**Kick-off: horizontal bead mill for paint and ink makers**

Our customers grind pigment in water-based slurries and have outgrown their small mills. They want a production-size horizontal bead mill that one operator runs and one fitter services. We plan 60 a year. No explosive atmosphere is involved.

**Grinding**
- At least 35 litres net chamber volume, and at least 0.6 kW of motor power per litre.
- Agitator tip speed of at least 11 m/s, adjustable downwards.
- Customers stock zirconia beads of 1.2 to 1.4 mm. The beads stay in the mill.
- Two shifts a day on abrasive pigment. No slurry may reach the bearings.

**Product limits**
- Customers' lines are rated at 4 bar and their binders spoil above 80 °C. The mill must stop itself at either limit.
- Feed pipes at least 18 mm clear from suction to chamber, so that they flush clean.

**Connections**
- Slurry suction G1; outlet a 50.5 mm clamp ferrule.
- Cooling water at 3 bar, 25 l/min, through G1/2.
- 400 V from a 125 A socket; compressed air.

**Room and service**
- Closed, the mill stands within 2.2 x 1.4 m and 2.1 m high. Dry mass is at most 1,500 kg.
- One end faces a 1 m aisle; the other sides are for access only.
- One fitter must get to the agitator without a crane, pushing with no more than 200 N. He will lean on whatever he has opened, so allow 500 N there.

**Cost and shop**
- Works cost: 42,000 euros at most.
- We are a plate and sheet fabricator with a machine shop. Our lathe takes 1 m between centres, and there is no money for dies.

---

**What the chamber asks of the drive**

I start with the volume. A bore of 276 mm and 861 mm between the end walls hold 51.5 litres. The rotor and outlet screen take a little over 9 of that, which leaves 42 net. At 0.6 kW per litre that calls for 25 kW, so I take a standard 30 kW, four-pole motor in frame 200L. Discs of 240 mm at 1,000 rpm run at 12.6 m/s and leave 18 mm to the wall. The shaft torque is 30,000 W / 104.7 rad/s, or about 290 Nm.

A motor in line behind the spindle would add 775 mm. The spindle already ends 1,325 mm from the agitator shaft's tip, and the funnel reaches 302 mm beyond that tip, so the mill would be 2,400 mm long against 2,200. Behind the base, the 394 mm wide motor would bring the mill's width to 1,334 of the 1,400 mm allowed, and would stand with its belt on an access side. So the motor goes inside the base, under the spindle. Pulleys of 170 and 250 mm bring 1,470 rpm down to 1,000, and a banded set of four belts joins them. The motor's plate stands on four M20 jacks. Lowering it tightens the belts, and an inverter sets the speed.

The base is a welded box in mild steel with a 20 mm deck and floor and 8 mm walls. Walls of 20 mm too would add 12 mm over about 2.4 m², or 227 kg, and take my estimate of 1,355 kg past 1,500. A fan clears some 3 kW of motor and inverter heat. At 1,000 m³/h the air warms by about 9 K.

**An agitator held at one end**

A bearing at each end would steady the shaft, but it needs a second shaft seal and stands where the chamber must come off. I hang the rotor from one end, in a 6216 ball bearing that locates and an NU214 roller bearing that floats, 269 mm apart. The far end of the rotor is then about 1 m ahead of the front bearing, so the stacked rotor is balanced as a set.

A one-piece shaft would be 1,325 mm long and our lathe takes 1,000. I split it into a 635 mm spindle and a 770 mm hexagon bar, joined by a spigot and a 16 mm cross pin. The hexagon drives seven discs without keys. An M16 bolt at the tip squeezes discs and spacers against the spindle's nose with 40 kN. The pin holds that pull on two faces, 20 kN / 201 mm² or 100 MPa, while torque adds only 6 kN a side. The bolt runs free in a bore 75 mm deep, so it can stretch as the spacers warm.

Discs and liner are hardened stainless 420, because they meet the beads hardest. Hardening everything wet would work against the cost target, so spacers, cage hub and end walls stay in 304. The liner is a loose tube, 864 mm long, that fits the lathe and can be replaced. Four 5 mm pins in the end cover stop it turning; each carries 290 / 0.1435 / 4 = 505 N.

**Beads in, slurry out of the bearings**

The outlet screen has 0.5 mm slots, under half the smallest bead. A plain screen would let beads pack against it. I put a cage of eight pins round it, turning with the shaft. At 87 mm radius and 1,000 rpm the beads there are thrown outward at almost 100 g.

A single shaft seal would run on abrasive slurry. I buy a double cartridge and feed clean barrier fluid between its faces from a pot at 4.5 bar. The contact gauge on the feed stops the mill at 3.5 bar, which keeps 1 bar in hand. An open lantern between seal and bearings lets any leak fall out.

An air diaphragm pump suits abrasive feed, and the air regulator limits its pressure. The slurry passes a tube exchanger before it reaches the chamber. Hung over the inlet, this would save a hose, but 1,507 mm plus its 787 mm length makes 2,294, above the 2.1 m limit. It stands upright beside the base instead. Its seven tubes have 21 mm bores.

The water goes in series through the pot's coil, the exchanger and the jacket. If it takes all 30 kW at 25 l/min, it warms by 17 K.

**Rolling the chamber off the rotor**

The chamber weighs about 141 kg, too much to lift by hand. It rolls on four wheels along two rails. It must travel 834 mm to clear the cage, and I give it 865. Fixed rails that long would make the closed mill 2,418 mm. So each fixed rail has an extension beside it that pulls out 590 mm, and each wheel spans both.

The worst case is the chamber out and 500 N on its end, right over one rail. That extension's pin sits 355 mm behind the fixed rail's tip, so it presses on the tip with (690 N x 780 + 500 N x 1,140) / 355, or 3.1 kN, and 3.2 with its own weight. The deck's edge is 235 mm behind, so the 15 x 40 mm rail sees 752 Nm / 4,000 mm³, or 188 MPa. Stainless 304 yields at about 210. That is too little margin under a leaning man, so rails and extensions must be of duplex 1.4462, which costs more but yields at 450, or 2.4 times the stress. The rail bears there on a heel and has no screw hole at that point.

**How the shop makes it**

At 60 a year, laser, press brake, lathe and welding do nearly everything. Base plates are cut, welded, then drilled and tapped, so weld distortion doesn't move the threads. The door and covers are punched and louvred. Jacket flanges get their bore and O-ring groove after welding. The bearing housing is the one casting: sand needs only a pattern, and both bearing seats are cut in one chucking. Funnel and exchanger heads are spun. Motor, pump, seal, screen, bearings, pulleys, clamp fittings and electrical gear are bought.

Assembly starts with the painted base, switchgear, trough, tray and rails. The motor comes next, on its plate. Spindle and bearings are built into the housing, which is bolted to the bulkhead. Inlet housing and seal follow, then the spindle's pulley and the belts. Discs, spacers and cage are stacked and clamped. The finished chamber rolls on and is bolted up. Exchanger, pump, product hoses, hood, seal pot, controls, door and covers come last.

**Against the memo**

- Volume: met, 42 litres against 35.
- Power: met, 30 / 42 = 0.71 kW per litre against 0.6.
- Tip speed: met, 12.6 m/s against 11, adjustable.
- Beads kept in: 0.5 mm slots at outlet and drain, but only the check valve above the feed port; to be tested wet.
- Two shifts: wear life to be tested. The 304 spacers and cage hub will wear first.
- No slurry in the bearings: double seal and open lantern; to be tested.
- 4 bar: the walls hold it by calculation, but with the outlet shut the stop misses the chamber's pressure, hence the second gauge and the relief valve below. The liner is thinnest at its neck groove, 4 mm, and sees 0.4 x 138 / 4 = 14 MPa; the jacket sees 16. The flat end cover sees most, 1.24 x 0.4 x (185 / 20)² = 42 MPa and twice that at its ports, where 304 yields at 210. The stop at 3.5 bar is to be tested from both gauges.
- 80 °C: a probe at the outlet stops the mill; cooling and stop are to be tested.
- Feed pipes: met in the pipes, 21 mm at the narrowest, in the exchanger; missed at the suction strainer, whose finer screen must be taken out and cleaned. A plain G1 socket must replace it; the slurry then has to be sieved in the customer's tank. The passages inside the bought pump and check valve must be confirmed with their suppliers, and the convoluted hoses tested for flushing clean.
- Connections: met in size, with G1 suction, 50.5 mm outlet ferrule, G1/2 water, 125 A plug and G1/4 air. Whether 3 bar drives 25 l/min through the coil's 13 mm bore, exchanger and jacket must be worked out.
- Closed size: met, about 1,910 x 1,213 mm and 1,866 high, within 2,200 x 1,400 and 2,100.
- Mass: estimated at 1,355 kg; to be weighed.
- Aisle: met, the open chamber reaches 865 mm further out. That leaves 135 mm, so the fitter stands beside the chamber and the aisle is blocked meanwhile.
- Push: bush friction is 1,380 N x 0.1 x 12 / 32 = 52 N, about 70 with rolling. To be tested, since the O-rings must also break loose.
- Leaning load: on the end cover, 188 MPa in the rail by calculation, close to the yield of 304 but well below that of duplex; to be tested. The outer wheel's post fares worse: 1,240 N x 37 mm puts 545 MPa in its 9.5 mm neck, so an M16 post with a 13 mm neck must replace it, in thicker lugs, since its 17 mm hole would leave only 1.5 mm a side in the 20 mm plate. Missed on the funnel's rim, 387 mm beyond the outer wheels: 500 N there makes 194 Nm, and the chamber's weight holds it down with only about 1,380 N x 130 mm, or 180 Nm, so it would tip. Keepers must hold it down on its rails over the whole travel; their strength is still to be worked out and tested. Missed on the open door too: 500 N x 580 mm / 6.3 mm is 46 kN on the heels of two zinc hinges, each leaf held by one M5 stud. It needs a stay and stronger hinges.
- Lathe and dies: met; the longest turned piece is 864 mm, and there are no dies.
- Cost: not costed; parts, labour and these changes must be added up against 42,000 euros before release. Plain 304 away from the worst wear, a solid end cover and standard bought units serve it.

I accept some weak spots, but two need a change. There is no water-flow switch and no relief valve on the chamber; the mill relies on its temperature, feed-pressure and seal-fluid stops. With the outlet shut, the check valve traps the warming slurry and hides its pressure from the feed gauge, so the chamber could burst. A second contact gauge must go on the outlet, behind the screen, and stop the mill at 3.5 bar. Beside it, a relief valve set at 4 bar must empty into the trough. The open chamber stops 31 mm clear of the cage, so the discs can be inspected and cleaned there, but changing them is a tight job: the 120 mm long cage must come off first, in the 126 mm between the shaft's tip and the liner. The drain valve ends beyond the trough and needs a hose to a bucket. The funnel's rim is 1.65 m up, so a shorter operator will want a step. A broad, non-slip one must come with the mill, or he will lift beads from a crate.

None of these changes is in the model that follows, and release waits for all of them.

design.py (build123d, millimetres) builds the pieces and their assembly, and ends with product, the parts list, where each made piece names the folder of its shop programs. Its other words: bodies: what moves as one, the first standing still; joins: how the copies of a body hold; joints: a tree, each at 0 in the pose drawn; after: joints that move first; lifts_off: kept on by its weight, or free to be pulled out; stops: copies that meet at the end of a range; couples: gears, screws, belts and cables; cables: drawn only; order: each copy with the way it comes from, and how far; show: about six seconds of the product at work; comes_out: pulls right out; beside: lies by the product; carries: the load of its use; yearly: how many are made in a year; spec: the ratings, loads, sizes and flows of such a product. Part 1 of 4:

FILE: design.py
"""Horizontal bead mill: 42 litres net, 30 kW, seven discs at 1000 rpm."""
from math import asin, atan2, cos, degrees, radians, sin, sqrt, tan

from build123d import *


X, Y, Z = Vector(1, 0, 0), Vector(0, 1, 0), Vector(0, 0, 1)
LOW = (Align.CENTER, Align.CENTER, Align.MIN)
PITCH = {4: 0.7, 5: 0.8, 6: 1, 8: 1.25, 10: 1.5, 12: 1.75, 16: 2, 20: 2.5, 24: 3}
FINE = 1.5  # pitch of glands, ports and panel devices


def ring(count, d, start=0, z=0):
    return [(d / 2 * cos(a), d / 2 * sin(a), z) for a in (radians(start + 360 * k / count) for k in range(count))]


def grid(xs, ys, zs):
    return [(x, y, z) for x in xs for y in ys for z in zs]


def both(size, middle=0):
    return middle - size, middle + size


# Base
BASE_L, BASE_W, BASE_Z, DECK_Z = 1480, 700, 90, 920
FRONT, REAR = both(BASE_W / 2)
WALL, WALL_R, PLATE, BAR, BAR_R = 8, 12, 20, 10, 15  # plate thicknesses and bend radii
SKIN, PANEL, GASKET_T = 2, 1.5, 2
SEAL_PLAY, REGISTER_PLAY, SPIGOT_PLAY, TUBE_PLAY, CUT_PLAY = 0.05, 0.1, 0.2, 0.25, 0.6  # across centring, machined, drilled and laser-cut holes
PIN_GRIP = 0.02  # m6 dowels in reamed holes
LEAD_IN = 1.2, 30  # chamfer for O-rings
FEET = grid(both(BASE_L / 2 - 75, BASE_L / 2), both(REAR - 45), [0])
SIDE_EYES, END_EYES = grid([1315], (FRONT, REAR), [845]), grid([0], both(235), [865])
GLAND_D, GLANDS = 20, grid([994 + 46.5 * k for k in range(5)], [FRONT], [841])
DECK_GLANDS = [(710, -315, DECK_Z), (1270, -280, DECK_Z)]
POT_BUSHES, PROBE_BUSH = grid((1365, 1392), [REAR], [860]), Vector(0, 300, 760)
HATCH_X, HATCH_Z, HATCH_L, HATCH_H, HATCH_LAP, BAY_X, BAY_L = 980, 470, 824, 640, 20, 280, 460  # openings for the motor and the switchgear
HATCH_SCREWS, BAY_SCREWS = (grid((12 - length / 2, 0, length / 2 - 12), both(HATCH_H / 2 + HATCH_LAP / 2), [0]) for length in (HATCH_L, BAY_L))
GEAR_Y, GEAR_T, GEAR_END, GEAR_ROOF = 104, 4, 530, 820  # the switchgear's plate, whose top is bent into a roof against drips
INVERTER, INVERTER_SCREWS = Vector(375, GEAR_Y, 490), grid(both(100), both(235), [0])
FUSES, SUPPLY, RELAY, CONTROLLER = GEAR = [(Vector(x, GEAR_Y, z), size) for x, z, size in (
    (170, 300, (106, 180, 90)), (140, 510, (62, 125, 130)), (205, 510, (45, 100, 115)), (170, 680, (120, 100, 75)))]  # place and size
GEAR_SCREWS = [place + z * Z for place, size in GEAR for z in both(size[1] / 2 + 8)]
MAINS_GLAND, EARTH = Vector(0, 225, 200), Vector(WALL, 290, 300)
MAIN_SWITCH, SWITCH_D, SWITCH_SCREWS = Vector(0, 250, 600), 90, grid(both(42), both(42), [0])
FAN, FAN_D, FAN_L, FAN_SCREWS = Vector(BASE_L, 0, 700), 280, 110, grid(both(140), both(140), [0])  # draws 3 kW of motor and inverter heat out
GRILLE, GRILLE_W, GRILLE_SCREWS = Vector(400, 0, BASE_Z), 450, grid(both(238), both(238), [0])  # lets the air in under the inverter
JUNCTION, JUNCTION_SCREWS = Vector(1381, FRONT + WALL, 755), grid(both(9), [0], [0])

# Door
DOOR_X, DOOR_Z, DOOR_L, DOOR_H, DOOR_D, DOOR_LAP = 953.5, 493, 573, 610, 18, 17
LOUVRE, LOUVRES = (68, 10, 6), grid([24 + 166 * k for k in (-1, 0, 1)], [74 * k for k in range(-3, 4)], [0])
HATCH_LOUVRES, BAY_LOUVRES = (grid([166 * (k - (n - 1) / 2) for k in range(n)], [74 * k for k in range(-3, 4)], [0]) for n in (5, 2))
HINGE_R, HINGE_OUT, HINGE_L, HINGE_ZS, DOOR_OPEN = 8, 12, 60, both(180, 506), 120
HINGE_X = DOOR_X + DOOR_L / 2 + HINGE_R + 1
HINGE_SCREWS = [(HINGE_X, FRONT + WALL, z) for middle in HINGE_ZS for z in both(22, middle)]
LATCH, LATCH_D, CAM_T, LATCH_GRIP = Vector(698, FRONT - DOOR_D, 535), 20, 3, DOOR_D + WALL + CUT_PLAY

# Hood
HOOD_X, HOOD_L, HOOD_W, HOOD_TOP_W, HOOD_KNEE, HOOD_H, HOOD_LIP = 780, 692, 692, 580, 375, 535, 40
HOOD_BAR, HOOD_SCREWS = (500, 40), grid((-200, 0, 200), [22], [0])  # its lips slide under the bulkhead, and its end is screwed to a bar on the deck
BULKHEAD_X, GROMMETS = HOOD_X + 1, [(160, 110, 0), (200, 455, 0)]  # the barrier fluid passes the bulkhead, so the hood comes off alone
BEACON, RATING_PLATE = Vector(130, -200, HOOD_H), (136, 74, 0.5)
GUSSET_Y, GUSSET_L, GUSSET_H = 200, 260, 380

# Drive
AXIS_Z, MOTOR_Z, MOTOR_H, MOTOR_X = 1195, 406, 200, 1245  # IEC 200L motor; MOTOR_X is its shaft's shoulder
MOTOR_SHAFT, MOTOR_KEY, MOTOR_FOOT = (55, 110), (16, 10, 90), 25
MOTOR_BOLTS = grid((MOTOR_X - 133, MOTOR_X - 133 - 305), both(318 / 2), [0])
JACK_X, JACKS = 960, grid(both(225), both(250), [0])
PULLEY_X, PULLEY_W, MOTOR_HUB, MOTOR_PD, SPINDLE_PD, GROOVES = MOTOR_X, 82, 30, 170, 250, [12.5 + 19 * k for k in range(4)]  # ISO 4183 SPB
HOUSING_X, HOUSING_L, REGISTER_D, REGISTER_H = 775, 420, 220, 5  # the inlet housing seats on the turned nose, 1 clear of the welded bulkhead
HOUSING_FLANGE, HOUSING_NOSE, HOUSING_BOLTS, BULKHEAD_BOLTS = (290, 25), BULKHEAD_X + PLATE - HOUSING_X, ring(8, 262, 22.5), ring(4, 262, 45)
LANTERN_D, LANTERN_BORE, LANTERN_L, WINDOW_Z, BARREL_D, CORE_D, TAIL = 226, 192, 110, 75, 192, 128, (186, 40)
HAND_WINDOW, HAND_WINDOW_Z, GREASE_Z, REAR_GREASE_Z, NIPPLE_D = (120, 42, 12), 83, 115, 7, 6
FRONT_BEARING, FRONT_BEARING_X, REAR_BEARING, REAR_BEARING_X = (80, 140, 26), 895, (70, 125, 24), 1165  # 6216 locates, NU214 floats
REAR_SEAT_D, CLIP_GROOVE = REAR_BEARING[1] - 0.03, (129, 4.15)  # N7; DIN 472 125x4
CAP_D, CAP_T, REAR_CAP_T, CAP_SCREWS, FRONT_LIP, REAR_LIP = 184, 14, 24, ring(4, 164, 45), (95, 120, 12), (80, 100, 10)
PEDESTAL_W, PEDESTAL_BOLTS = 210, grid([HOUSING_X + HOUSING_L - 65], both(70), [0])
NOSE_X, NOSE_D, SOCKET_D, SOCKET_L, PILOT_D, CROSS_PIN_Z = 690, 85, 48, 82, 25, 63  # the seal's shaft O-ring stops short of the pin's hole
SPINDLE_L, SPINDLE_END_D, SPINDLE_KEY, THREAD_RELIEF_D = 635, 60, (18, 11, 70), 77
SEAL_D, SEAL_FLANGE, SEAL_SCREWS, COLLAR_D, SET_WAYS, SEAL_PORT_R = 125, (180, 18), ring(6, 155), 115, ring(4, 2, 45), 94

# Rotor
HEX, STACK_BORE, SHAFT_L, PIN_D = 49.5, 57.1, 770, 16  # shaft in two lengths, for the lathe's bed
SHAFT_AF, SPIGOT_D = HEX - 0.1, SOCKET_D - 0.08  # ground flats centre the discs, their corners the spacers
DISCS, DISC_D, DISC_T, DISC_PITCH, SPACER_D = 7, 240, 19.5, 95, 80  # the stacked rotor is balanced to G6.3 and its pieces are numbered; the spots ground off are left out
SLOTS, SLOT_RING, SLOT_W = 5, 156, 30
STACK_GROOVE, STACK_GROOVE_H, STACK_GROOVE_R = (64, 72), 2.3, 0.5  # the paint presses the O-ring against the inner wall
CAGE_X, CAGE_D, CAGE_L, CAGE_PINS, CAGE_RING_T = NOSE_X - DISCS * DISC_PITCH, 210, 120, ring(8, 174), 12
END_CAP_T, CAGE_HOLE = 20, 15.97  # reamed undersize, since only their grip holds the m6 pins and the ring
TENSION_D, TENSION_L, TENSION_HOLE, STRETCH_L, TENSION_THREAD = 16, 120, 17, 75, 35  # the bolt's free length takes up the hot spacers' growth

# Chamber
FLANGE_D, FLANGE_T, FLANGE_BOLTS, SPIGOT = 400, 20, ring(12, 370, 15), (277.4, 5)
INLET_X, INLET_T, INLET_R, RISER_X, RISER_FLAT = 735, 45, 112, 755, 199
FEED_HOLES = ((22, Vector(0, RISER_FLAT, RISER_X - INLET_X), -Y, RISER_FLAT - INLET_R),
              (24, Vector(0, INLET_R, 0), Z, RISER_X - INLET_X + 5))
JACKET_X, JACKET_L, JACKET_D, JACKET_T = -105, 820, 336, 4
LINER_D, LINER_LAND, LINER_WAIST, LINER_NECK, LINER_BORE, LINER_MOUTH = 296, 110, 294, (292, 25), 276, (278, 7)  # ground at both ends
LINER_PLAY, LINER_FILLET, LINER_NOSE, LINER_SEAT = 0.4, 1, 4, (LINER_NECK[0] + SPIGOT_PLAY, 6)  # its nose centres the chamber; 2 of end float takes up the jacket's welds
LINER_L, COVER_X = JACKET_L + 2 * FLANGE_T + LINER_NOSE, JACKET_X - 2 * FLANGE_T
LINER_PIN, LINER_PINS, PIN_OUT, PIN_HOLE = (5, 14), ring(4, 287, 45), 6, (5.4, 6.5)  # the end cover's pins take the beads' torque
CORD, RING_GROOVE, FACE_RING, LINER_RINGS = 5, (6.6, 3.9), 312, (288, 284)  # O-rings
LINER_RING_ZS = 13.5, JACKET_L + 1.5 * FLANGE_T
FACE_GROOVE = FACE_RING + 2 * CORD - 2 * RING_GROOVE[0], FACE_RING + 2 * CORD  # the ring lies against its outer wall
SPIRAL_X, SPIRAL_ROD, SPIRAL_PITCH, SPIRAL_TURNS = 15, 16, 115, 5
WATER_D, WATER_BORE, WATER_RISE, WATER_TAIL, HOSE_D, BARBS_L = 20, 16, 28, 38, 25, 30  # barbed tails for 19 mm hose
WATER_PORTS = [(-35, X), (635, -X)]  # place, way of the tail
VENT_X, VENT_RISE, VENT_REACH = 675, 36, 72
PORT_R, SCREEN_D, SCREEN_L, SCREEN_SCREWS = 120, 100, 85, ring(3, 116, 30)
PROBE, STUD_L, GUIDES = Vector(-34, 0, 0), 150, FLANGE_BOLTS[8:10]  # outlet temperature; the cover slides off on its two lowest studs

# Carriage
POST_XS, POST_Y, POST_D, POST_FLAT, POST_FLAT_TOP, LUG_ZS = (85, 590), 184, 22, 9, 28, (-125, -95)
RAIL_X, RAIL_L, RAIL_W, RAIL_H, RAIL_GAP, RAIL_SCREWS = -225, 970, 15, 40, 0.5, (105, 400, 700)
RAIL_HEEL = 10, 40  # the rail bends most at the deck's edge, so it bears there on a heel and has no hole
WHEEL_D, TREAD_D, AXLE_D, AXLE_L, WHEEL_BUSH = 48, 32, 12, 40, (14, 15)
TRACK_Y, RAIL_Z = POST_Y - POST_FLAT - AXLE_L / 2, DECK_Z + SKIN + 1  # the rails stand on sealing washers
WHEEL_Z = RAIL_Z + RAIL_H + TREAD_D / 2
# Each wheel spans a fixed rail and, inside it, an extension that pulls out so far that the chamber clears the rotor
EXTENSION_Y, RAIL_Y = both((RAIL_W + RAIL_GAP) / 2, TRACK_Y)
RAIL_PIN_X, PULL_OUT, RAIL_SLOT, TIE_W, STOP_SCREWS = 720, 590, 12.5, 40, grid(both(EXTENSION_Y), (10, 30), [0])
BUFFER, BUFFERS = (25, 25), grid(both(188), [AXIS_Z + sum(LUG_ZS) / 2 - RAIL_Z], [0])  # they meet the lugs, near the chamber's centre of mass
TRAVEL = POST_XS[0] - PLATE / 2 - (RAIL_X + BUFFER[1] - PULL_OUT)
TRAY_L, TRAY_W, TRAY_H, TRAY_OVER, TRAY_LIP = 752, 392, 27, 20, 15
TROUGH, TROUGH_Z, TROUGH_SCREWS, TROUGH_DRAIN = (256, 400, 138), 780, grid([0], both(175), [860]), (-200, 100)

# Clamp joints: ISO 2852 / DIN 32676 ferrules
FERRULE, BIG_FERRULE, FERRULE_RIM, FERRULE_TAPER, GAP = 50.5, 130, 2.85, 20, 1.6
BEAD_RING, BEAD_D = 122, 3  # the 130 ferrule's groove for the gasket's bead
TUBE_D, TUBE_BORE, STUB_L, ELBOW_LEG, VALVE_L = 28, 25, 22, 55, 130
RISER_L, CHECK_L, TEE_L, TEE_BRANCH = 113, 88, 116, 45
FUNNEL_D, FUNNEL_CONE, FUNNEL_RIM, FUNNEL_NECK, SPUN_T = 204, 76, 48, 40, 1.5

# Heat exchanger and seal pot
COOLER, COOLER_L, COOLER_D, COOLER_T, SHEET_T = Vector(-118, -305, 487), 584, 114, 2, 16
COOLER_TUBES, COOLER_TUBE, BAFFLE_ZS = [(0, 0, 0), *ring(6, 68, 30)], (24, 1.5), (170, 292, 414)
HEAD_RING, HEAD_H, HEAD_R, HEAD_STUB, PIPE_ZS, PIPE_LEGS, PIPE_R = 20, 40, 33, 40, (50, COOLER_L - 50), (90, 55), 30
CHANNEL_W, CHANNEL_T, BRACKET_Z, BRACKET_H, CHANNEL_BOLTS = 80, 5, 760, 73, (18, 55)
STAND_W, STAND_T, STAND_Z, STAND_H, STAND_SCREWS = 60, 4, 610, 870, (30, 150, 270)  # a closed section, which rings at twice the rotor's speed
UNION_PLATE, UNION_Z, UNIONS = (60, 180), 760, grid([0], both(60), [0])  # the works' water
POT_L, POT_D, POT_T, POT_FLANGE, POT_LID_T = 435, 168, 4, (216, 12), 12
POT, POT_SHELL_L = Vector(1443, REAR + STAND_W + POT_D / 2, 1202), POT_L - POT_LID_T - POT_FLANGE[1]
POT_BOLTS, PORT_D, POT_PORTS, POT_FILLER, POT_TAILS = ring(6, 194), 14, [(0, 0, 0), (-40, 0, 0), (45, 0, 0), (28, 48, 0)], (-25, 48, 0), [(-10, 0, 0), (40, 0, 0)]
SOCKET_OUT, GLASS_L = 18, 127
POT_SOCKETS = [(-X, 220), (X, 280), (Y, 230), (Y, 230 + GLASS_L)]  # side and height of the return, the level switch and the level glass
COIL_TUBE, COIL_R, COIL_LEG, COIL_LOOP, COIL_TAIL = (16, 1.5), 32, 260, 160, 40  # six legs, which take the seal's heat to the water
COIL_LEGS = ring(6, 4 * COIL_R, 210)

# Pump and air
PUMP, PUMP_AXIS, PUMP_D, PUMP_IN, PUMP_OUT, PUMP_COVER = Vector(238, -478, 160), 157, 184, 27, 275, 84
PUMP_FEET, PUMP_BOLTS, PUMP_SPOUT, PUMP_NIPPLE = grid(both(74), both(68), [0]), ring(8, 166, 22.5), 74, 120
PUMP_COVER_HOLES = [(u, -PUMP_COVER, PUMP_AXIS + v) for u, v, _ in PUMP_BOLTS]
G1, G12 = (33.25, 2.309), (20.96, 1.814)  # ISO 228 G1 and G1/2
SHELF_L, SHELF_W, SHELF_BACK, SHELF_BOLTS = 180, 205, (-58, 18), grid(both(60), [0], [-38])
AIR_SET, AIR_SCREWS = Vector(180, FRONT, 595), grid(both(20), [0], [0])
FRONT_BUSHES = [(295, FRONT, 280), (295, FRONT, 320), (1328, FRONT, 590)]  # two behind the pump
SOLENOID, SOLENOID_SCREWS, SOLENOID_PORTS = Vector(1378, FRONT, 572), grid(both(9), [0], [0]), grid(both(32), [0], [0])

# Control box, in the plane of its back
BOX, BOX_TILT, BOX_W, BOX_D, RIM_T, LID_T, LID_SKIN = Vector(1110, -398, 1132), 18, 280, 108, 6, 15, 5
LID_SCREWS, LID_NOTCH, LID_POCKET = grid(both(128), both(128), [0]), (24, 6), (250, 30)
BOX_GLANDS = [(85 * k / 2, -BOX_W / 2, 76 if k % 2 else 32) for k in range(-2, 3)]
COLUMNS = [42.5 * (k - 2.5) for k in range(6)]
LAMPS, BUTTONS, SELECTOR, DISPLAYS = grid(COLUMNS, [-4], [0]), grid(COLUMNS, [-62], [0]), (0, 74, 0), grid(both(78), [76], [0])
DEVICE_D, DEVICE_DEPTH, DISPLAY_D = 30, 45, 52  # IEC 60947-5-1 D30 holes
ARM_W, ARM_Z, ARM_FOOT, ARM_KNEE, ARM_L = 64, 863, (96, 55), 85, 175
ARM_SCREWS, BOX_SCREWS = grid(both(39), [0], (9, 27.5, 46)), grid(both(16), (-70, 10), [0])
STRIP_Y, STRIP_SCREWS = 50, grid(both(100), [0], [0])
LID_Z = BOX_D + RIM_T + GAP
BOX_PLATE, BOX_PLATE_Y = (60, 26, 0.5), -108


# ---- Features

def at(point, z=Z, x=None):
    return Location(Plane(origin=Vector(point), x_dir=x, z_dir=z))


def moved(points, by):
    return [Vector(p) + Vector(by) for p in points]


def stepped(steps, z=0):
    """(radius, z) along a row of (diameter, length)."""
    points = []
    for d, length in steps:
        points += [(d / 2, z), (d / 2, z := z + length)]
    return points


def turn(outside, inside=0, mode=Mode.ADD):
    """Revolves what lies between an outside and an inside line, or a plain bore."""
    if not isinstance(inside, list):
        inside = [(inside / 2, outside[0][1]), (inside / 2, outside[-1][1])]
    with BuildSketch(Plane.XZ) as section:
        with BuildLine():
            Polyline(list(dict.fromkeys(outside + inside[::-1])), close=True)
        make_face()
    revolve(section.sketch, Axis.Z, mode=mode)


def boss(d, points, way, length, mode=Mode.ADD):
    with Locations([at(p, way) for p in points]):
        Cylinder(d / 2, length, align=LOW, mode=mode)


def drill(d, points, way, depth):
    boss(d, points, way, depth, Mode.SUBTRACT)


def tap(d, points, way, depth):
    drill(d, points, way, depth)
    drill(d - PITCH[d], points, way, depth + 3 * PITCH[d])


def lead_in(d, z, way):
    width, angle = LEAD_IN
    with Locations(at(z * Z, way)):
        Cone(d / 2 + width, d / 2, width / tan(radians(angle)), align=LOW, mode=Mode.SUBTRACT)


def barbs(z):
    """The outside of a tail for 19 mm hose, from z on."""
    return [(9.5, z), *(p for k in (3, 2, 1) for p in ((9.5, z + BARBS_L - 6 * k), (10.5, z + BARBS_L - 6 * k))), (9.5, z + BARBS_L)]


def block(xs, ys, zs, mode=Mode.ADD):
    with Locations([tuple(sum(span) / 2 for span in (xs, ys, zs))]):
        Box(*(abs(b - a) for a, b in (xs, ys, zs)), mode=mode)


def pad(length, width, radius, height, places=(Location(),), mode=Mode.ADD):
    with BuildSketch(*places) as outline:
        RectangleRounded(length, width, radius)
    extrude(outline.sketch, height, mode=mode)


def hexagon(flats, height, place=Location(), mode=Mode.ADD):
    with BuildSketch(place) as outline:
        RegularPolygon(flats / 2, 6, major_radius=False)
    extrude(outline.sketch, height, mode=mode)


def prism(points, height, plane=Plane.XY, radius=0, mode=Mode.ADD):
    with BuildSketch(plane) as outline:
        Polygon(*points, align=None)
        if radius:
            fillet(outline.vertices(), radius)
    extrude(outline.sketch, height, dir=plane.z_dir, mode=mode)


def fold(points, t, radius, width, plane):
    """Sheet bent along a line, its thickness to the left of it; radius is the inner one."""
    with BuildSketch(plane) as section:
        with BuildLine():
            corners = [Vector(p) for p in points]
            left = [(b - a).cross(c - b).Z > 0 for a, b, c in zip(corners, corners[1:], corners[2:])]
            FilletPolyline(*points, radius=[radius + t * side for side in left])
            offset(amount=t, side=Side.LEFT)
        make_face()
    extrude(section.sketch, width, dir=plane.z_dir)


def pan(length, width, height, t):
    """Four flanges bent up at a radius of t."""
    # Corner slits and reliefs are welded shut and dressed before coating; drawn as bent
    for a, b, plane in ((length / 2, width / 2, Plane.XZ), (width / 2, length / 2, Plane.YZ)):
        fold([(-a, height), (-a, 0), (a, 0), (a, height)], t, t, 2 * b - 4 * t, plane.offset(2 * t - b))
        for side in both(a):
            prism([(side, 2 * t), (side - t * side / a, 2 * t), (side - t * side / a, height), (side, height)], 2 * (b - t) - 0.6, plane.offset(t + 0.3 - b))


def louvres(places):
    """Hoods that rise from the face at z = 0 and open toward -y."""
    length, width, height = LOUVRE
    with BuildPart() as hood:
        prism([(-width / 2, 0), (width / 2, 0), (-width / 2, height)], length, Plane.YZ.offset(-length / 2))
        prism([(-length / 2, 0), (length / 2, 0), (length / 2 - height, height), (height - length / 2, height)], width, Plane.XZ.offset(-width / 2), mode=Mode.INTERSECT)
    with Locations(places):
        add(hood.part)
    with Locations(moved(places, -PANEL * Z)):
        add(hood.part, mode=Mode.SUBTRACT)


def pipe(path, d, bore):
    with BuildSketch(Plane(path @ 0, z_dir=path % 0)) as section:
        Circle(d / 2)
        if bore:
            Circle(bore / 2, mode=Mode.SUBTRACT)
    sweep(section.sketch, path)

def elbow(d, bore, rise, reach, radius):
    """Up the z axis, then toward +x."""
    with BuildLine(Plane.XZ) as line:
        FilletPolyline((0, 0), (0, rise), (reach, rise), radius=radius)
    pipe(line.wire(), d, bore)


def fit(part, *places):
    with Locations(*places):
        add(part)


def taper(d, radius):
    """Thickness of a ferrule's flange at a radius."""
    return FERRULE_RIM + (d / 2 - radius) * tan(radians(FERRULE_TAPER))


def disc(d, t, bore=0, holes=()):
    with BuildPart() as part:
        turn(stepped([(d, t)]), bore)
        for size, points in holes:
            drill(size, points, Z, t)
    return part.part


def tube(d, wall, length):
    return disc(d, length, d - 2 * wall)


# ---- Base

def make_base_front():
    with BuildPart() as part:
        block((0, BASE_L), (FRONT, FRONT + WALL), (BASE_Z, DECK_Z))
        pad(DOOR_L - 2 * DOOR_LAP, DOOR_H - 2 * DOOR_LAP, 10, WALL, [at((DOOR_X, FRONT, DOOR_Z), Y, X)], Mode.SUBTRACT)
        for d, points in ((GLAND_D, GLANDS), (17, SIDE_EYES[:1]), (6, moved(ARM_SCREWS, (BOX.X, FRONT, ARM_Z))),
                          (8, moved(SHELF_BOLTS, (PUMP.X, FRONT, PUMP.Z))), (6.6, moved(AIR_SCREWS, AIR_SET)),
                          (14, FRONT_BUSHES), (13, moved(SOLENOID_PORTS, SOLENOID)), (5.5, moved(SOLENOID_SCREWS, SOLENOID) + moved(HINGE_SCREWS, -WALL * Y)),
                          (4.5, moved(JUNCTION_SCREWS, JUNCTION - WALL * Y))):
            drill(d, points, Y, WALL)
    return part.part


def make_base_shell():
    with BuildPart() as part:
        fold([(BASE_L, FRONT + WALL), (BASE_L, REAR), (0, REAR), (0, FRONT + WALL)], WALL, WALL_R, DECK_Z - BASE_Z, Plane.XY.offset(BASE_Z))
        for x, length, screws in ((HATCH_X, HATCH_L, HATCH_SCREWS), (BAY_X, BAY_L, BAY_SCREWS)):
            pad(length, HATCH_H, 20, WALL, [at((x, REAR, HATCH_Z), -Y, X)], Mode.SUBTRACT)
            drill(6, [(x + u, REAR, HATCH_Z + v) for u, v, _ in screws], -Y, WALL)
        for d, points in ((17, END_EYES), (8, TROUGH_SCREWS + BRACKET_BOLTS), (32.5, [MAINS_GLAND]), (6, [EARTH - WALL * X]), (14, [PROBE_BUSH])):
            drill(d, points, X, WALL)
        for d, points in ((17, SIDE_EYES[1:]), (10, STAND_BOLTS), (14, POT_BUSHES)):
            drill(d, points, -Y, WALL)
        for place, d, screws in ((FAN_PLACE, FAN_D, FAN_SCREWS), (SWITCH_PLACE, SWITCH_D, SWITCH_SCREWS)):
            for size, points in ((d + 2, [(0, 0, 0)]), (6, screws)):
                drill(size, [(place * Pos(p)).position for p in points], -place.z_axis.direction, WALL)
    return part.part


def make_gear_plate():
    with BuildPart() as part:
        fold([(GEAR_Y, BASE_Z + PLATE), (GEAR_Y, GEAR_ROOF), (REAR - WALL, GEAR_ROOF)], GEAR_T, GEAR_T + 1, GEAR_END - WALL, Plane.YZ.offset(WALL))
        chamfer(part.edges().filter_by(Axis.Z).group_by(Axis.Y)[-1].sort_by(Axis.X)[0], WALL_R)  # clears the base's round corner
        drill(6, [INVERTER + (u, 0, v) for u, v, _ in INVERTER_SCREWS], -Y, GEAR_T)
        drill(5, GEAR_SCREWS, -Y, GEAR_T)
    return part.part


def base_plate():
    """The plate that fits between the walls."""
    with BuildPart() as part:
        block((WALL, BASE_L - WALL), both(REAR - WALL), (0, PLATE))
        fillet(part.edges().filter_by(Axis.Z).group_by(Axis.Y)[-1], WALL_R + 1)
    return part.part


def make_floor():
    with BuildPart() as part:
        add(base_plate())
        pad(GRILLE_W, GRILLE_W, 15, PLATE, [Pos(GRILLE.X, 0)], Mode.SUBTRACT)
        drill(6, moved(GRILLE_SCREWS, GRILLE.X * X), Z, PLATE)
        drill(24, FEET, Z, PLATE)
        drill(20, moved(JACKS, JACK_X * X), Z, PLATE)
    return part.part


def make_deck():
    with BuildPart() as part:
        add(base_plate())
        pad(PULLEY_W + 30, SPINDLE_PD + 50, 15, PLATE, [Pos(PULLEY_X + PULLEY_W / 2, 0)], Mode.SUBTRACT)  # belt slot
        drill(9, grid(RAIL_SCREWS, both(RAIL_Y), [0]), Z, PLATE)
        drill(12, PEDESTAL_BOLTS, Z, PLATE)
        drill(14, moved(DECK_GLANDS, -DECK_Z * Z), Z, PLATE)
    return part.part


def hood_outline(inset):
    """The hood's section, from its front foot over the top, drawn in by inset."""
    lean = atan2((HOOD_W - HOOD_TOP_W) / 2, HOOD_H - HOOD_KNEE)
    half = [(HOOD_W / 2 - inset, inset), (HOOD_W / 2 - inset, HOOD_KNEE - inset * tan(lean / 2)),
            (HOOD_TOP_W / 2 - inset * tan(radians(45) - lean / 2), HOOD_H - inset)]
    return [(-y, z) for y, z in half] + half[::-1]


def make_bulkhead():
    with BuildPart() as part:
        prism(hood_outline(SKIN + 1.5), PLATE, radius=4)
        block(both(HOOD_W / 2 - HOOD_LIP - 10), (0, 10), (0, PLATE))  # stands on the deck between the hood's lips
        drill(REGISTER_D + 1, [AXIS_Z * Y - DECK_Z * Y], Z, PLATE)
        drill(13.5, moved(HOUSING_BOLTS, (AXIS_Z - DECK_Z) * Y), Z, PLATE)
        drill(12, moved(BULKHEAD_BOLTS, (AXIS_Z - DECK_Z) * Y), Z, PLATE)
        drill(16, GROMMETS, Z, PLATE)
    return part.part


def make_gusset():
    with BuildPart() as part:
        prism([(15, 0), (GUSSET_L, 0), (GUSSET_L, 30), (30, GUSSET_H), (0, GUSSET_H), (0, 15)], PLATE)
    return part.part


def make_hood():
    with BuildPart() as part:
        lip = HOOD_W / 2 - HOOD_LIP
        fold([(lip, 0), *hood_outline(0)[::-1], (-lip, 0)], SKIN, 3, HOOD_L, Plane.YZ)
        drill(GLAND_D + 0.5, [BEACON], -Z, SKIN)
    return part.part


def make_hood_end():
    with BuildPart() as part:
        prism(hood_outline(SKIN), SKIN, radius=3.5)
        drill(9, HOOD_SCREWS, Z, SKIN)
    return part.part


def make_hood_bar():
    with BuildPart() as part:
        block(both(HOOD_BAR[0] / 2), (0, HOOD_BAR[1]), (-PLATE, 0))
        drill(8, HOOD_SCREWS, -Z, PLATE)
    return part.part


def name_plate(length, width, t):
    with BuildPart() as part:
        pad(length, width, 2, t)
    return part.part


def make_rating_plate():
    return name_plate(*RATING_PLATE)


def make_door():
    """Its face is z = 0, the flanges point to -z."""
    with BuildPart() as blank:
        pan(DOOR_L, DOOR_H, DOOR_D, PANEL)
    with BuildPart() as part:
        fit(blank.part, Rot(0, 180, 0))
        louvres(LOUVRES)
        drill(LATCH_D + 0.5, [(LATCH.X - DOOR_X, LATCH.Z - DOOR_Z, 0)], -Z, PANEL)
        drill(5.5, [(DOOR_L / 2, z - DOOR_Z, -DOOR_D / 2) for z in HINGE_ZS], -X, PANEL)
    return part.part


def make_latch_cam():
    with BuildPart() as part:
        pad(46, 18, 5, CAM_T, [Pos(-13, 0)])
        block(both(4.2), both(4.2), (0, CAM_T), Mode.SUBTRACT)
    return part.part


def louvred_cover(length, places, screws):
    with BuildPart() as part:
        block(both(length / 2 + HATCH_LAP), both(HATCH_H / 2 + HATCH_LAP), (-PANEL, 0))
        louvres(places)
        drill(6.6, screws, -Z, PANEL)
    return part.part


def make_rear_cover():
    return louvred_cover(HATCH_L, HATCH_LOUVRES, HATCH_SCREWS)


def make_bay_cover():
    return louvred_cover(BAY_L, BAY_LOUVRES, BAY_SCREWS)


def make_drip_tray():
    """Open at its left end, where its lip hangs into the trough."""
    with BuildPart() as part:
        pan(2 * (TRAY_L + TRAY_OVER), TRAY_W, TRAY_H, SKIN)
        split(bisect_by=Plane.YZ)
        with BuildSketch(Plane.YZ):
            Rectangle(TRAY_W - 6 * SKIN, SKIN, align=LOW[1:])
        revolve(axis=Axis(-SKIN * Z, -Y), revolution_arc=90)
        block((-2 * SKIN, -SKIN), both(TRAY_W / 2 - 3 * SKIN), (-TRAY_LIP, -SKIN))
        drill(9, grid([x + TRAY_OVER for x in RAIL_SCREWS], both(RAIL_Y), [0]), Z, SKIN)
    return part.part


def make_bead_trough():
    with BuildPart() as part:
        pan(*TROUGH, SKIN)
        drill(9, moved(TROUGH_SCREWS, (TROUGH[0] / 2, 0, -TROUGH_Z)), -X, SKIN)
        drill(TUBE_BORE, [Vector(TROUGH_DRAIN) + TROUGH[0] / 2 * X], Z, SKIN)
    return part.part


def make_rail():
    """The extension's pin runs in its slot."""
    with BuildPart() as part:
        block((0, RAIL_L), both(RAIL_W / 2), (0, RAIL_H))
        block([x - RAIL_X for x in RAIL_HEEL], both(RAIL_W / 2), (DECK_Z + SKIN - RAIL_Z, 0))
        with BuildSketch(at((RAIL_PIN_X - PULL_OUT / 2 - RAIL_X, 0, RAIL_H / 2), Y, X)):
            SlotCenterToCenter(PULL_OUT, RAIL_SLOT)
        extrude(amount=RAIL_W, both=True, mode=Mode.SUBTRACT)
        tap(8, [(x - RAIL_X, 0, 0) for x in (RAIL_X + TIE_W / 2, *RAIL_SCREWS)], Z, 15)
    return part.part


def make_rail_extension():
    with BuildPart() as part:
        block((0, RAIL_L), both(RAIL_W / 2), (0, RAIL_H))
        drill(10, [(RAIL_PIN_X - RAIL_X, -RAIL_W / 2, RAIL_H / 2)], Y, RAIL_W)
        tap(8, [(0, 0, z) for _, z, _ in STOP_SCREWS[:2]], X, 18)
    return part.part


def make_rail_tie():
    """Joins the rails' tips from below, and carries the extensions."""
    with BuildPart() as part:
        block((0, TIE_W), both(RAIL_Y + 12), (-BAR, 0))
        drill(9, grid([TIE_W / 2], both(RAIL_Y), [0]), -Z, BAR)
    return part.part


def make_stop_plate():
    """Joins the extensions' tips and is their handle; the end flange passes between its horns."""
    y, z, _ = BUFFERS[1]
    half = [(RAIL_Y + 12, 0), (y + 15, z - 15), (y + 15, z + 15), (y - 8, z + 15), (y - 42, z - 42), (y - 68, RAIL_H)]
    with BuildPart() as part:
        prism(half + [(-u, v) for u, v in half[::-1]], BAR, radius=6)
        drill(9, STOP_SCREWS, Z, BAR)
        drill(6, BUFFERS, Z, BAR)
    return part.part


def make_shelf():
    with BuildPart() as part:
        block(both(SHELF_L / 2), (FRONT - BAR - PUMP.Y, FRONT - BAR - PUMP.Y - SHELF_W), (-BAR, 0))
        drill(8, PUMP_FEET, -Z, BAR)
    return part.part


def make_shelf_back():
    with BuildPart() as part:
        block(both(SHELF_L / 2), (-BAR, 0), SHELF_BACK)
        drill(9, SHELF_BOLTS, -Y, BAR)
    return part.part


# ---- Drive

def make_motor_plate():
    with BuildPart() as part:
        pad(520, 570, 20, PLATE)
        pad(220, 220, 30, PLATE, mode=Mode.SUBTRACT)
        drill(22, JACKS, Z, PLATE)
        drill(16, moved(MOTOR_BOLTS, -JACK_X * X), Z, PLATE)
    return part.part


def hand_windows():
    """Cast in the lantern's top and bottom, for the seal's tubes and clips, and its leakage."""
    for way in (Y, -Y):
        with BuildSketch(at(60 * way + HAND_WINDOW_Z * Z, way, X)) as outline:
            RectangleRounded(*HAND_WINDOW)
        extrude(outline.sketch, LANTERN_D / 3, taper=-2, mode=Mode.SUBTRACT)


def grease_way(r, z, bore):
    drill(NIPPLE_D, [(0, r, z)], -Y, 8)
    drill(NIPPLE_D - PITCH[NIPPLE_D], [(0, r, z)], -Y, r - bore / 2 + 1)


def make_bearing_housing():
    """Grease enters at the caps and passes the bearings into the core, which has a relief hole."""
    seat, rear_seat = FRONT_BEARING_X + FRONT_BEARING[2] - HOUSING_X, REAR_BEARING_X - 10 - HOUSING_X
    with BuildPart() as part:
        turn(stepped([(REGISTER_D - REGISTER_PLAY, HOUSING_NOSE), HOUSING_FLANGE, (LANTERN_D + 6, 6)])
             + [(LANTERN_D / 2, HOUSING_NOSE + HOUSING_FLANGE[1] + 9), (LANTERN_D / 2, LANTERN_L + 10), (BARREL_D / 2, LANTERN_L + 50), (BARREL_D / 2, HOUSING_L - TAIL[1])]
             + stepped([TAIL], HOUSING_L - TAIL[1]),
             stepped([(LANTERN_BORE, LANTERN_L), (FRONT_BEARING[1], seat - LANTERN_L), (CORE_D, rear_seat - seat - 1.5)])
             + [(REAR_SEAT_D / 2, rear_seat), (REAR_SEAT_D / 2, HOUSING_L - 3), (REAR_SEAT_D / 2 + 1.5, HOUSING_L)])
        drill(CLIP_GROOVE[0], [(REAR_BEARING_X - HOUSING_X) * Z], -Z, CLIP_GROOVE[1])
        drill(13.5, moved(HOUSING_BOLTS + BULKHEAD_BOLTS, HOUSING_NOSE * Z), Z, HOUSING_FLANGE[1])
        tap(8, moved(CAP_SCREWS, LANTERN_L * Z), Z, 19)
        tap(8, moved(CAP_SCREWS, HOUSING_L * Z), -Z, 19)
        hand_windows()
        drill(25, [(-LANTERN_D, 0, WINDOW_Z)], X, 2 * LANTERN_D)  # for the key of the seal's set screws
        grease_way(LANTERN_D / 2, GREASE_Z, FRONT_BEARING[1])
        drill(10, [(seat + rear_seat) / 2 * Z], -Y, BARREL_D)
    return part.part


def bearing_cap(bearing, spigot, t, lip):
    turn(stepped([(bearing[1] - SPIGOT_PLAY, spigot), (CAP_D, t)], -spigot), stepped([(lip[1] - 8, spigot + t - lip[2]), (lip[1], lip[2])], -spigot))
    drill(9, CAP_SCREWS, Z, t)


def make_front_cap():
    with BuildPart() as part:
        bearing_cap(FRONT_BEARING, FRONT_BEARING_X - HOUSING_X - LANTERN_L, CAP_T, FRONT_LIP)
        drill(NIPPLE_D - PITCH[NIPPLE_D], [(LANTERN_L - GREASE_Z) * Z], Y, CAP_D)
    return part.part


def make_rear_cap():
    with BuildPart() as part:
        bearing_cap(REAR_BEARING, BAR + HOUSING_X + HOUSING_L - REAR_BEARING_X - REAR_BEARING[2] - 0.5, REAR_CAP_T, REAR_LIP)
        grease_way(CAP_D / 2, REAR_GREASE_Z, REAR_LIP[1] - 8)
    return part.part


def make_pedestal():
    """Its origin lies on the deck, under the housing's tail; its wide holes take up the welded base's errors."""
    high = AXIS_Z - DECK_Z
    with BuildPart() as part:
        fold([(-90, 0), (BAR, 0), (BAR, high + CAP_D / 2)], BAR, BAR_R, PEDESTAL_W, Plane.XZ.offset(-PEDESTAL_W / 2))
        drill(REAR_BEARING[1] + 4, [high * Z], X, BAR)
        drill(11, [(0, u, high + v) for u, v, _ in CAP_SCREWS], X, BAR)
        drill(14, moved(PEDESTAL_BOLTS, -(HOUSING_X + HOUSING_L) * X), Z, BAR)
    return part.part


def key_seat(key, d, z, mode=Mode.SUBTRACT):
    """A DIN 6885 A key, or its seat, on the +y side of a shaft."""
    with BuildSketch(at((0, d / 2 + 4 - key[1], z), Y, Z)) as outline:
        SlotOverall(key[2], key[0])
    extrude(outline.sketch, key[1], mode=mode)


def make_spindle(stock=0):
    """stock: left on the diameter of the bearing seats for grinding."""
    front, rear = FRONT_BEARING_X - NOSE_X, REAR_BEARING_X - NOSE_X
    with BuildPart() as part:
        turn([(NOSE_D / 2 - 1, 0), (NOSE_D / 2, 3), (NOSE_D / 2, front - 32), (FRONT_LIP[0] / 2 - 2.5, front - 32)]  # lead-ins for the two seals
             + stepped([(FRONT_LIP[0], 27), (FRONT_BEARING[0] + 0.01 + stock, 23), (THREAD_RELIEF_D, 4), (FRONT_BEARING[0], 18),
                        (76, rear - front - 45), (REAR_BEARING[0] + 0.01 + stock, 23), (SPINDLE_END_D - 0.02, SPINDLE_L - rear - 23)], front - 27))
        turn(stepped([(SOCKET_D, SOCKET_L), (PILOT_D, 3)]) + [(0, SOCKET_L + 3 + 0.182 * PILOT_D)], mode=Mode.SUBTRACT)
        drill(PIN_D, [(-NOSE_D, 0, CROSS_PIN_Z)], X, 2 * NOSE_D)
        key_seat(SPINDLE_KEY, SPINDLE_END_D, PULLEY_X + PULLEY_W / 2 - NOSE_X)
        tap(20, [SPINDLE_L * Z], -Z, 36)
    return part.part


def make_pulley_sleeve():
    return disc(REAR_LIP[0], PULLEY_X - REAR_BEARING_X - REAR_BEARING[2], SPINDLE_END_D + 0.1)


def make_end_washer():
    return disc(80, BAR, 21)


# ---- Rotor

def make_agitator_shaft():
    """Hexagon bar with its tip at z = 0, and a spigot for the spindle's socket."""
    nose = SHAFT_L - SOCKET_L + 2
    with BuildPart() as part:
        hexagon(SHAFT_AF, nose - 1)
        turn(stepped([(SPIGOT_D, SHAFT_L - nose + 1)], nose - 1))
        drill(PIN_D, [(-SOCKET_D, 0, nose + CROSS_PIN_Z)], X, 2 * SOCKET_D)
        drill(TENSION_HOLE, [(0, 0, 0)], Z, STRETCH_L)
        tap(TENSION_D, [STRETCH_L * Z], Z, TENSION_THREAD)
    return part.part

def drive_hole(flats):
    hexagon(flats, PLATE, mode=Mode.SUBTRACT)
    drill(3, ring(6, STACK_BORE - 1), Z, PLATE)  # corner reliefs


def stack_grooves(t):
    """An O-ring groove in each face."""
    with BuildSketch(Plane.XZ) as section:
        with Locations([(sum(STACK_GROOVE) / 4, z) for z in (0, t)]):
            RectangleRounded((STACK_GROOVE[1] - STACK_GROOVE[0]) / 2, 2 * STACK_GROOVE_H, STACK_GROOVE_R)
    revolve(section.sketch, Axis.Z, mode=Mode.SUBTRACT)


def disc_plate(d, t, flats):
    with BuildPart() as part:
        turn(stepped([(d, t)]))
        with BuildSketch():
            for k in range(SLOTS):
                SlotArc(CenterArc((0, 0), SLOT_RING / 2, 360 / SLOTS * k, 32, mode=Mode.PRIVATE), SLOT_W)
        extrude(amount=t, mode=Mode.SUBTRACT)
        drive_hole(flats)
    return part.part


def make_disc():
    with BuildPart() as part:
        add(disc_plate(DISC_D, DISC_T, HEX))
        stack_grooves(DISC_T)
    return part.part


def make_spacer():
    return disc(SPACER_D, DISC_PITCH - DISC_T, STACK_BORE)


def hub_plate(flats):
    with BuildPart() as part:
        add(disc(CAGE_D, PLATE, holes=[(CAGE_HOLE, CAGE_PINS), (26, ring(8, 130, 22.5))]))
        drive_hole(flats)
    return part.part


def make_cage_hub():
    with BuildPart() as part:
        add(hub_plate(HEX))
        stack_grooves(PLATE)
    return part.part


def make_cage_ring():
    return disc(CAGE_D, CAGE_RING_T, 138, [(CAGE_HOLE, CAGE_PINS)])


def make_end_cap():
    with BuildPart() as part:
        turn(stepped([(SPACER_D, END_CAP_T - 6)]) + [(SPACER_D / 2 - 6, END_CAP_T)], stepped([(STACK_BORE, 8), (TENSION_HOLE, END_CAP_T - 8)]))
    return part.part


# ---- Chamber

def make_inlet_housing():
    """The face toward the chamber is z = 0."""
    with BuildPart() as part:
        turn(stepped([(FLANGE_D, INLET_T)]), stepped([LINER_SEAT, (SEAL_D, INLET_T - LINER_SEAT[1] - REGISTER_H), (REGISTER_D, REGISTER_H)]))
        block(both(FLANGE_D), (RISER_FLAT, FLANGE_D), (0, INLET_T), Mode.SUBTRACT)
        lead_in(LINER_SEAT[0], 0, Z)
        lead_in(SEAL_D, INLET_T - REGISTER_H, -Z)
        for d, mouth, way, depth in FEED_HOLES:
            drill(d, [mouth], way, depth)
            with Locations(at(mouth + depth * way, way)):
                Cone(d / 2, 0, 0.3 * d, align=LOW, mode=Mode.SUBTRACT)
        drill(10, FLANGE_BOLTS, Z, 18)
        drill(10 - PITCH[10], FLANGE_BOLTS, Z, INLET_T)
        tap(12, moved(HOUSING_BOLTS, INLET_T * Z), -Z, 24)
        tap(10, moved(SEAL_SCREWS, (INLET_T - REGISTER_H) * Z), -Z, 20)
    return part.part


def jacket_flange(bore, hole, *entry):
    """Its sealing face is z = 0; entry: the face and the way that the liner comes in by."""
    with BuildPart() as part:
        add(disc(FLANGE_D, FLANGE_T, bore + LINER_PLAY, [(hole, FLANGE_BOLTS)]))
        turn(stepped([(FACE_GROOVE[1], RING_GROOVE[1])]), FACE_GROOVE[0], Mode.SUBTRACT)
        lead_in(bore + LINER_PLAY, *entry)
    return part.part


def make_drive_flange():
    return jacket_flange(LINER_NECK[0], 11, FLANGE_T, -Z)


def make_end_flange():
    return jacket_flange(LINER_D, 10, 0, Z)


def make_jacket():
    with BuildPart() as part:
        add(tube(JACKET_D, JACKET_T, JACKET_L))
        drill(WATER_D + TUBE_PLAY, [(x - JACKET_X) * Z for x in (*dict(WATER_PORTS), VENT_X)], Y, JACKET_D)
    return part.part


def make_water_spiral():
    with BuildPart() as part:
        path = Edge.make_helix(SPIRAL_PITCH, SPIRAL_PITCH * SPIRAL_TURNS, JACKET_D / 2 - JACKET_T - SPIRAL_ROD / 2)
        with BuildSketch(Plane(path @ 0, z_dir=Y)):
            Circle(SPIRAL_ROD / 2)
        sweep(path=path, is_frenet=True)
    return part.part


def make_liner(stock=0):
    """stock: left on the diameters of both ends for grinding."""
    neck, neck_l = LINER_NECK
    with BuildPart() as part:
        turn(stepped([(LINER_D + stock, LINER_LAND), (LINER_WAIST, LINER_L - LINER_LAND - neck_l), (neck + stock, neck_l)]),
             stepped([(LINER_MOUTH[0], LINER_MOUTH[1]), (LINER_BORE, LINER_L - LINER_MOUTH[1])]))
        for d, z in zip(LINER_RINGS, LINER_RING_ZS):
            turn(stepped([(FLANGE_D, RING_GROOVE[0])], z - RING_GROOVE[0] / 2), d, Mode.SUBTRACT)
        fillet(part.edges().filter_by(GeomType.CIRCLE).filter_by(lambda e: round(2 * e.radius) in LINER_RINGS), LINER_FILLET)
        drill(PIN_HOLE[0], LINER_PINS, Z, PIN_HOLE[1])
    return part.part


def make_end_cover():
    """The outer face is z = 0."""
    # Solid, without a water cavity
    with BuildPart() as part:
        turn(stepped([(FLANGE_D, FLANGE_T), SPIGOT]))
        drill(11, FLANGE_BOLTS, Z, FLANGE_T)
        drill(TUBE_BORE, grid([0], (-PORT_R, 0, PORT_R), [0]), Z, FLANGE_T + SPIGOT[1])
        tap(6, moved(SCREEN_SCREWS, (FLANGE_T + SPIGOT[1]) * Z), -Z, 14)
        drill(PORT_D, [PROBE], Z, FLANGE_T + SPIGOT[1])
        drill(LINER_PIN[0], moved(LINER_PINS, FLANGE_T * Z), -Z, LINER_PIN[1] - PIN_OUT)
    return part.part


def make_lug():
    """Its origin lies on the jacket's axis."""
    low, high = LUG_ZS
    with BuildPart() as part:
        prism([(70, low - 32), (POST_Y - 30, low), (POST_Y + 16, low), (POST_Y + 16, high), (70, high)], PLATE, Plane.XY.offset(-PLATE / 2))
        drill(JACKET_D, [-PLATE * Z], Z, 2 * PLATE)
        drill(13, [(POST_Y, low, 0)], Y, high - low)
    return part.part


def make_wheel_post():
    """Its origin lies on the wheel's axis; the two nuts on its M12 slide it in the lug to set the chamber's height."""
    with BuildPart() as part:
        turn(stepped([(POST_D, 72), (9.5, 4), (12, 86)], -14) + [(5, 149)])
        block((POST_FLAT, POST_D), both(POST_D), (-14, POST_FLAT_TOP), Mode.SUBTRACT)
        drill(10, [POST_FLAT * X], -X, POST_D)
    return part.part


def make_wheel():
    tread = 2 * RAIL_W + RAIL_GAP + 1
    side = (AXLE_L - 0.4 - tread) / 2
    with BuildPart() as part:
        turn(stepped([(WHEEL_D, side), (TREAD_D, tread), (WHEEL_D, side)], 0.2), WHEEL_BUSH[0])
    return part.part


def spun(inside, radius):
    """A shell on its mandrel's line, which starts at the edge of the port."""
    with BuildPart() as part:
        with BuildSketch(Plane.XZ):
            with BuildLine():
                FilletPolyline(*inside, radius=radius)
                offset(amount=SPUN_T, side=Side.RIGHT)
            make_face()
        revolve(axis=Axis.Z)
    return part.part


FUNNEL_LINE = [(TUBE_BORE / 2, SPUN_T), (FUNNEL_NECK / 2, SPUN_T), (FUNNEL_D / 2 - SPUN_T, FUNNEL_CONE), (FUNNEL_D / 2 - SPUN_T, FUNNEL_CONE + FUNNEL_RIM)], 5
HEAD_LINE = [(TUBE_BORE / 2, SPUN_T), (COOLER_D / 2 - SPUN_T, SPUN_T), (COOLER_D / 2 - SPUN_T, HEAD_H)], HEAD_R


def make_funnel():
    return spun(*FUNNEL_LINE)


# ---- Heat exchanger and seal pot

def make_cooler_head():
    return spun(*HEAD_LINE)


def make_cooler_shell():
    with BuildPart() as part:
        add(tube(COOLER_D, COOLER_T, COOLER_L - 2 * SHEET_T))
        drill(WATER_D + TUBE_PLAY, [(z - SHEET_T) * Z for z in PIPE_ZS], -X, COOLER_D)
    return part.part


def make_tube_sheet():
    with BuildPart() as part:
        add(big_ferrule(SHEET_T, 0))
        drill(COOLER_TUBE[0] + TUBE_PLAY, COOLER_TUBES, Z, SHEET_T)
    return part.part


def make_cooler_tube():
    return tube(*COOLER_TUBE, COOLER_L)


def make_baffle():
    with BuildPart() as part:
        add(disc(COOLER_D - 2 * COOLER_T - 1, SKIN, holes=[(COOLER_TUBE[0] + TUBE_PLAY, COOLER_TUBES)]))
        block((COOLER_TUBES[1][0], COOLER_D), both(COOLER_D), (0, SKIN), Mode.SUBTRACT)
    return part.part


def make_water_pipe():
    with BuildPart() as part:
        elbow(WATER_D, WATER_BORE, *PIPE_LEGS, PIPE_R)
    return part.part


def make_water_stub():
    return disc(WATER_D, PIPE_LEGS[0] - WATER_RISE, WATER_BORE)


def make_cooler_bracket():
    """Its web lies on the wall at y = 0; its flanges reach the shell."""
    half = CHANNEL_W / 2
    reach = -COOLER.X - sqrt((COOLER_D / 2) ** 2 - (half - CHANNEL_T) ** 2)
    with BuildPart() as part:
        fold([(-half, reach), (-half, 0), (half, 0), (half, reach)], CHANNEL_T, 5, BRACKET_H, Plane.XY)
        drill(9, grid([0], [0], CHANNEL_BOLTS), Y, CHANNEL_T)
    return part.part


def make_pot_stand():
    """Square tube on the wall at y = 0; its screws go in through the outer side."""
    with BuildPart() as part:
        pad(STAND_W, STAND_W, 2 * STAND_T, STAND_H, [Pos(0, STAND_W / 2)])
        pad(STAND_W - 2 * STAND_T, STAND_W - 2 * STAND_T, STAND_T, STAND_H, [Pos(0, STAND_W / 2)], Mode.SUBTRACT)
        drill(11, grid([0], [0], STAND_SCREWS), Y, STAND_T)
        drill(20, grid([0], [STAND_W], STAND_SCREWS), -Y, STAND_T)
    return part.part


def make_union_plate():
    with BuildPart() as part:
        block(*(both(size / 2) for size in UNION_PLATE), (-CHANNEL_T, 0))
        drill(21.5, UNIONS, -Z, CHANNEL_T)
    return part.part


def make_pot_shell():
    """Bottom and flange are welded onto its ends."""
    with BuildPart() as part:
        add(tube(POT_D, POT_T, POT_SHELL_L))
        for way, z in POT_SOCKETS:
            drill(WATER_D + TUBE_PLAY, [(z - POT_LID_T) * Z], way, POT_D)
    return part.part


def make_pot_bottom():
    return disc(POT_D - 1, POT_LID_T, holes=[(PORT_D, POT_TAILS), (COIL_TUBE[0] + TUBE_PLAY, COIL_LEGS[::5])])


def make_pot_coil():
    """Up and down six times round the pot, with both ends at z = 0."""
    legs, low = moved(COIL_LEGS, (0, 0, 0)), COIL_LEG - COIL_LOOP
    ends = [0, COIL_LEG, low, COIL_LEG, low, COIL_LEG, 0]
    with BuildPart() as part:
        with BuildLine() as line:
            for leg, start, end in zip(legs, ends, ends[1:]):
                Line(leg + start * Z, leg + end * Z)
            for k, (a, b, z) in enumerate(zip(legs, legs[1:], ends[1:])):
                ThreePointArc(a + z * Z, (a + b) / 2 + (z + COIL_R * (-1) ** k) * Z, b + z * Z)
        pipe(line.wire(), COIL_TUBE[0], COIL_TUBE[0] - 2 * COIL_TUBE[1])
    return part.part


def make_pot_flange():
    return disc(*POT_FLANGE, POT_D - 2 * POT_T, [(8, POT_BOLTS)])


def make_pot_gasket():
    return disc(POT_FLANGE[0] - 2, GASKET_T, POT_D - 2 * POT_T, [(9, POT_BOLTS)])


def make_pot_lid():
    return disc(POT_FLANGE[0], POT_LID_T, holes=[(9, POT_BOLTS), (PORT_D, POT_PORTS), (GLAND_D, [POT_FILLER])])


# ---- Control box

PANEL_PLACE = at(BOX, Vector(0, -cos(radians(BOX_TILT)), sin(radians(BOX_TILT))), X)


def on_box(point):
    return (PANEL_PLACE * Pos(point)).position


def make_box_arm():
    """Its origin lies on the base's front, at the middle of its lower edge."""
    foot = Vector(BOX.X, FRONT, ARM_Z)
    knee, top = (on_box((0, y - BOX_W / 2, -BAR)) - foot for y in (0, ARM_L))
    with BuildPart() as part:
        fold([(0, 0), (0, ARM_KNEE), (knee.Y, knee.Z), (top.Y, top.Z)], BAR, BAR_R, ARM_W, Plane.YZ.offset(-ARM_W / 2))
        block(both(ARM_FOOT[0] / 2), (-BAR, 0), (0, ARM_FOOT[1]))
        drill(6.6, ARM_SCREWS, -Y, BAR)
        drill(8, [on_box(p) - foot for p in BOX_SCREWS], on_box(-Z) - BOX, BAR)
    return part.part
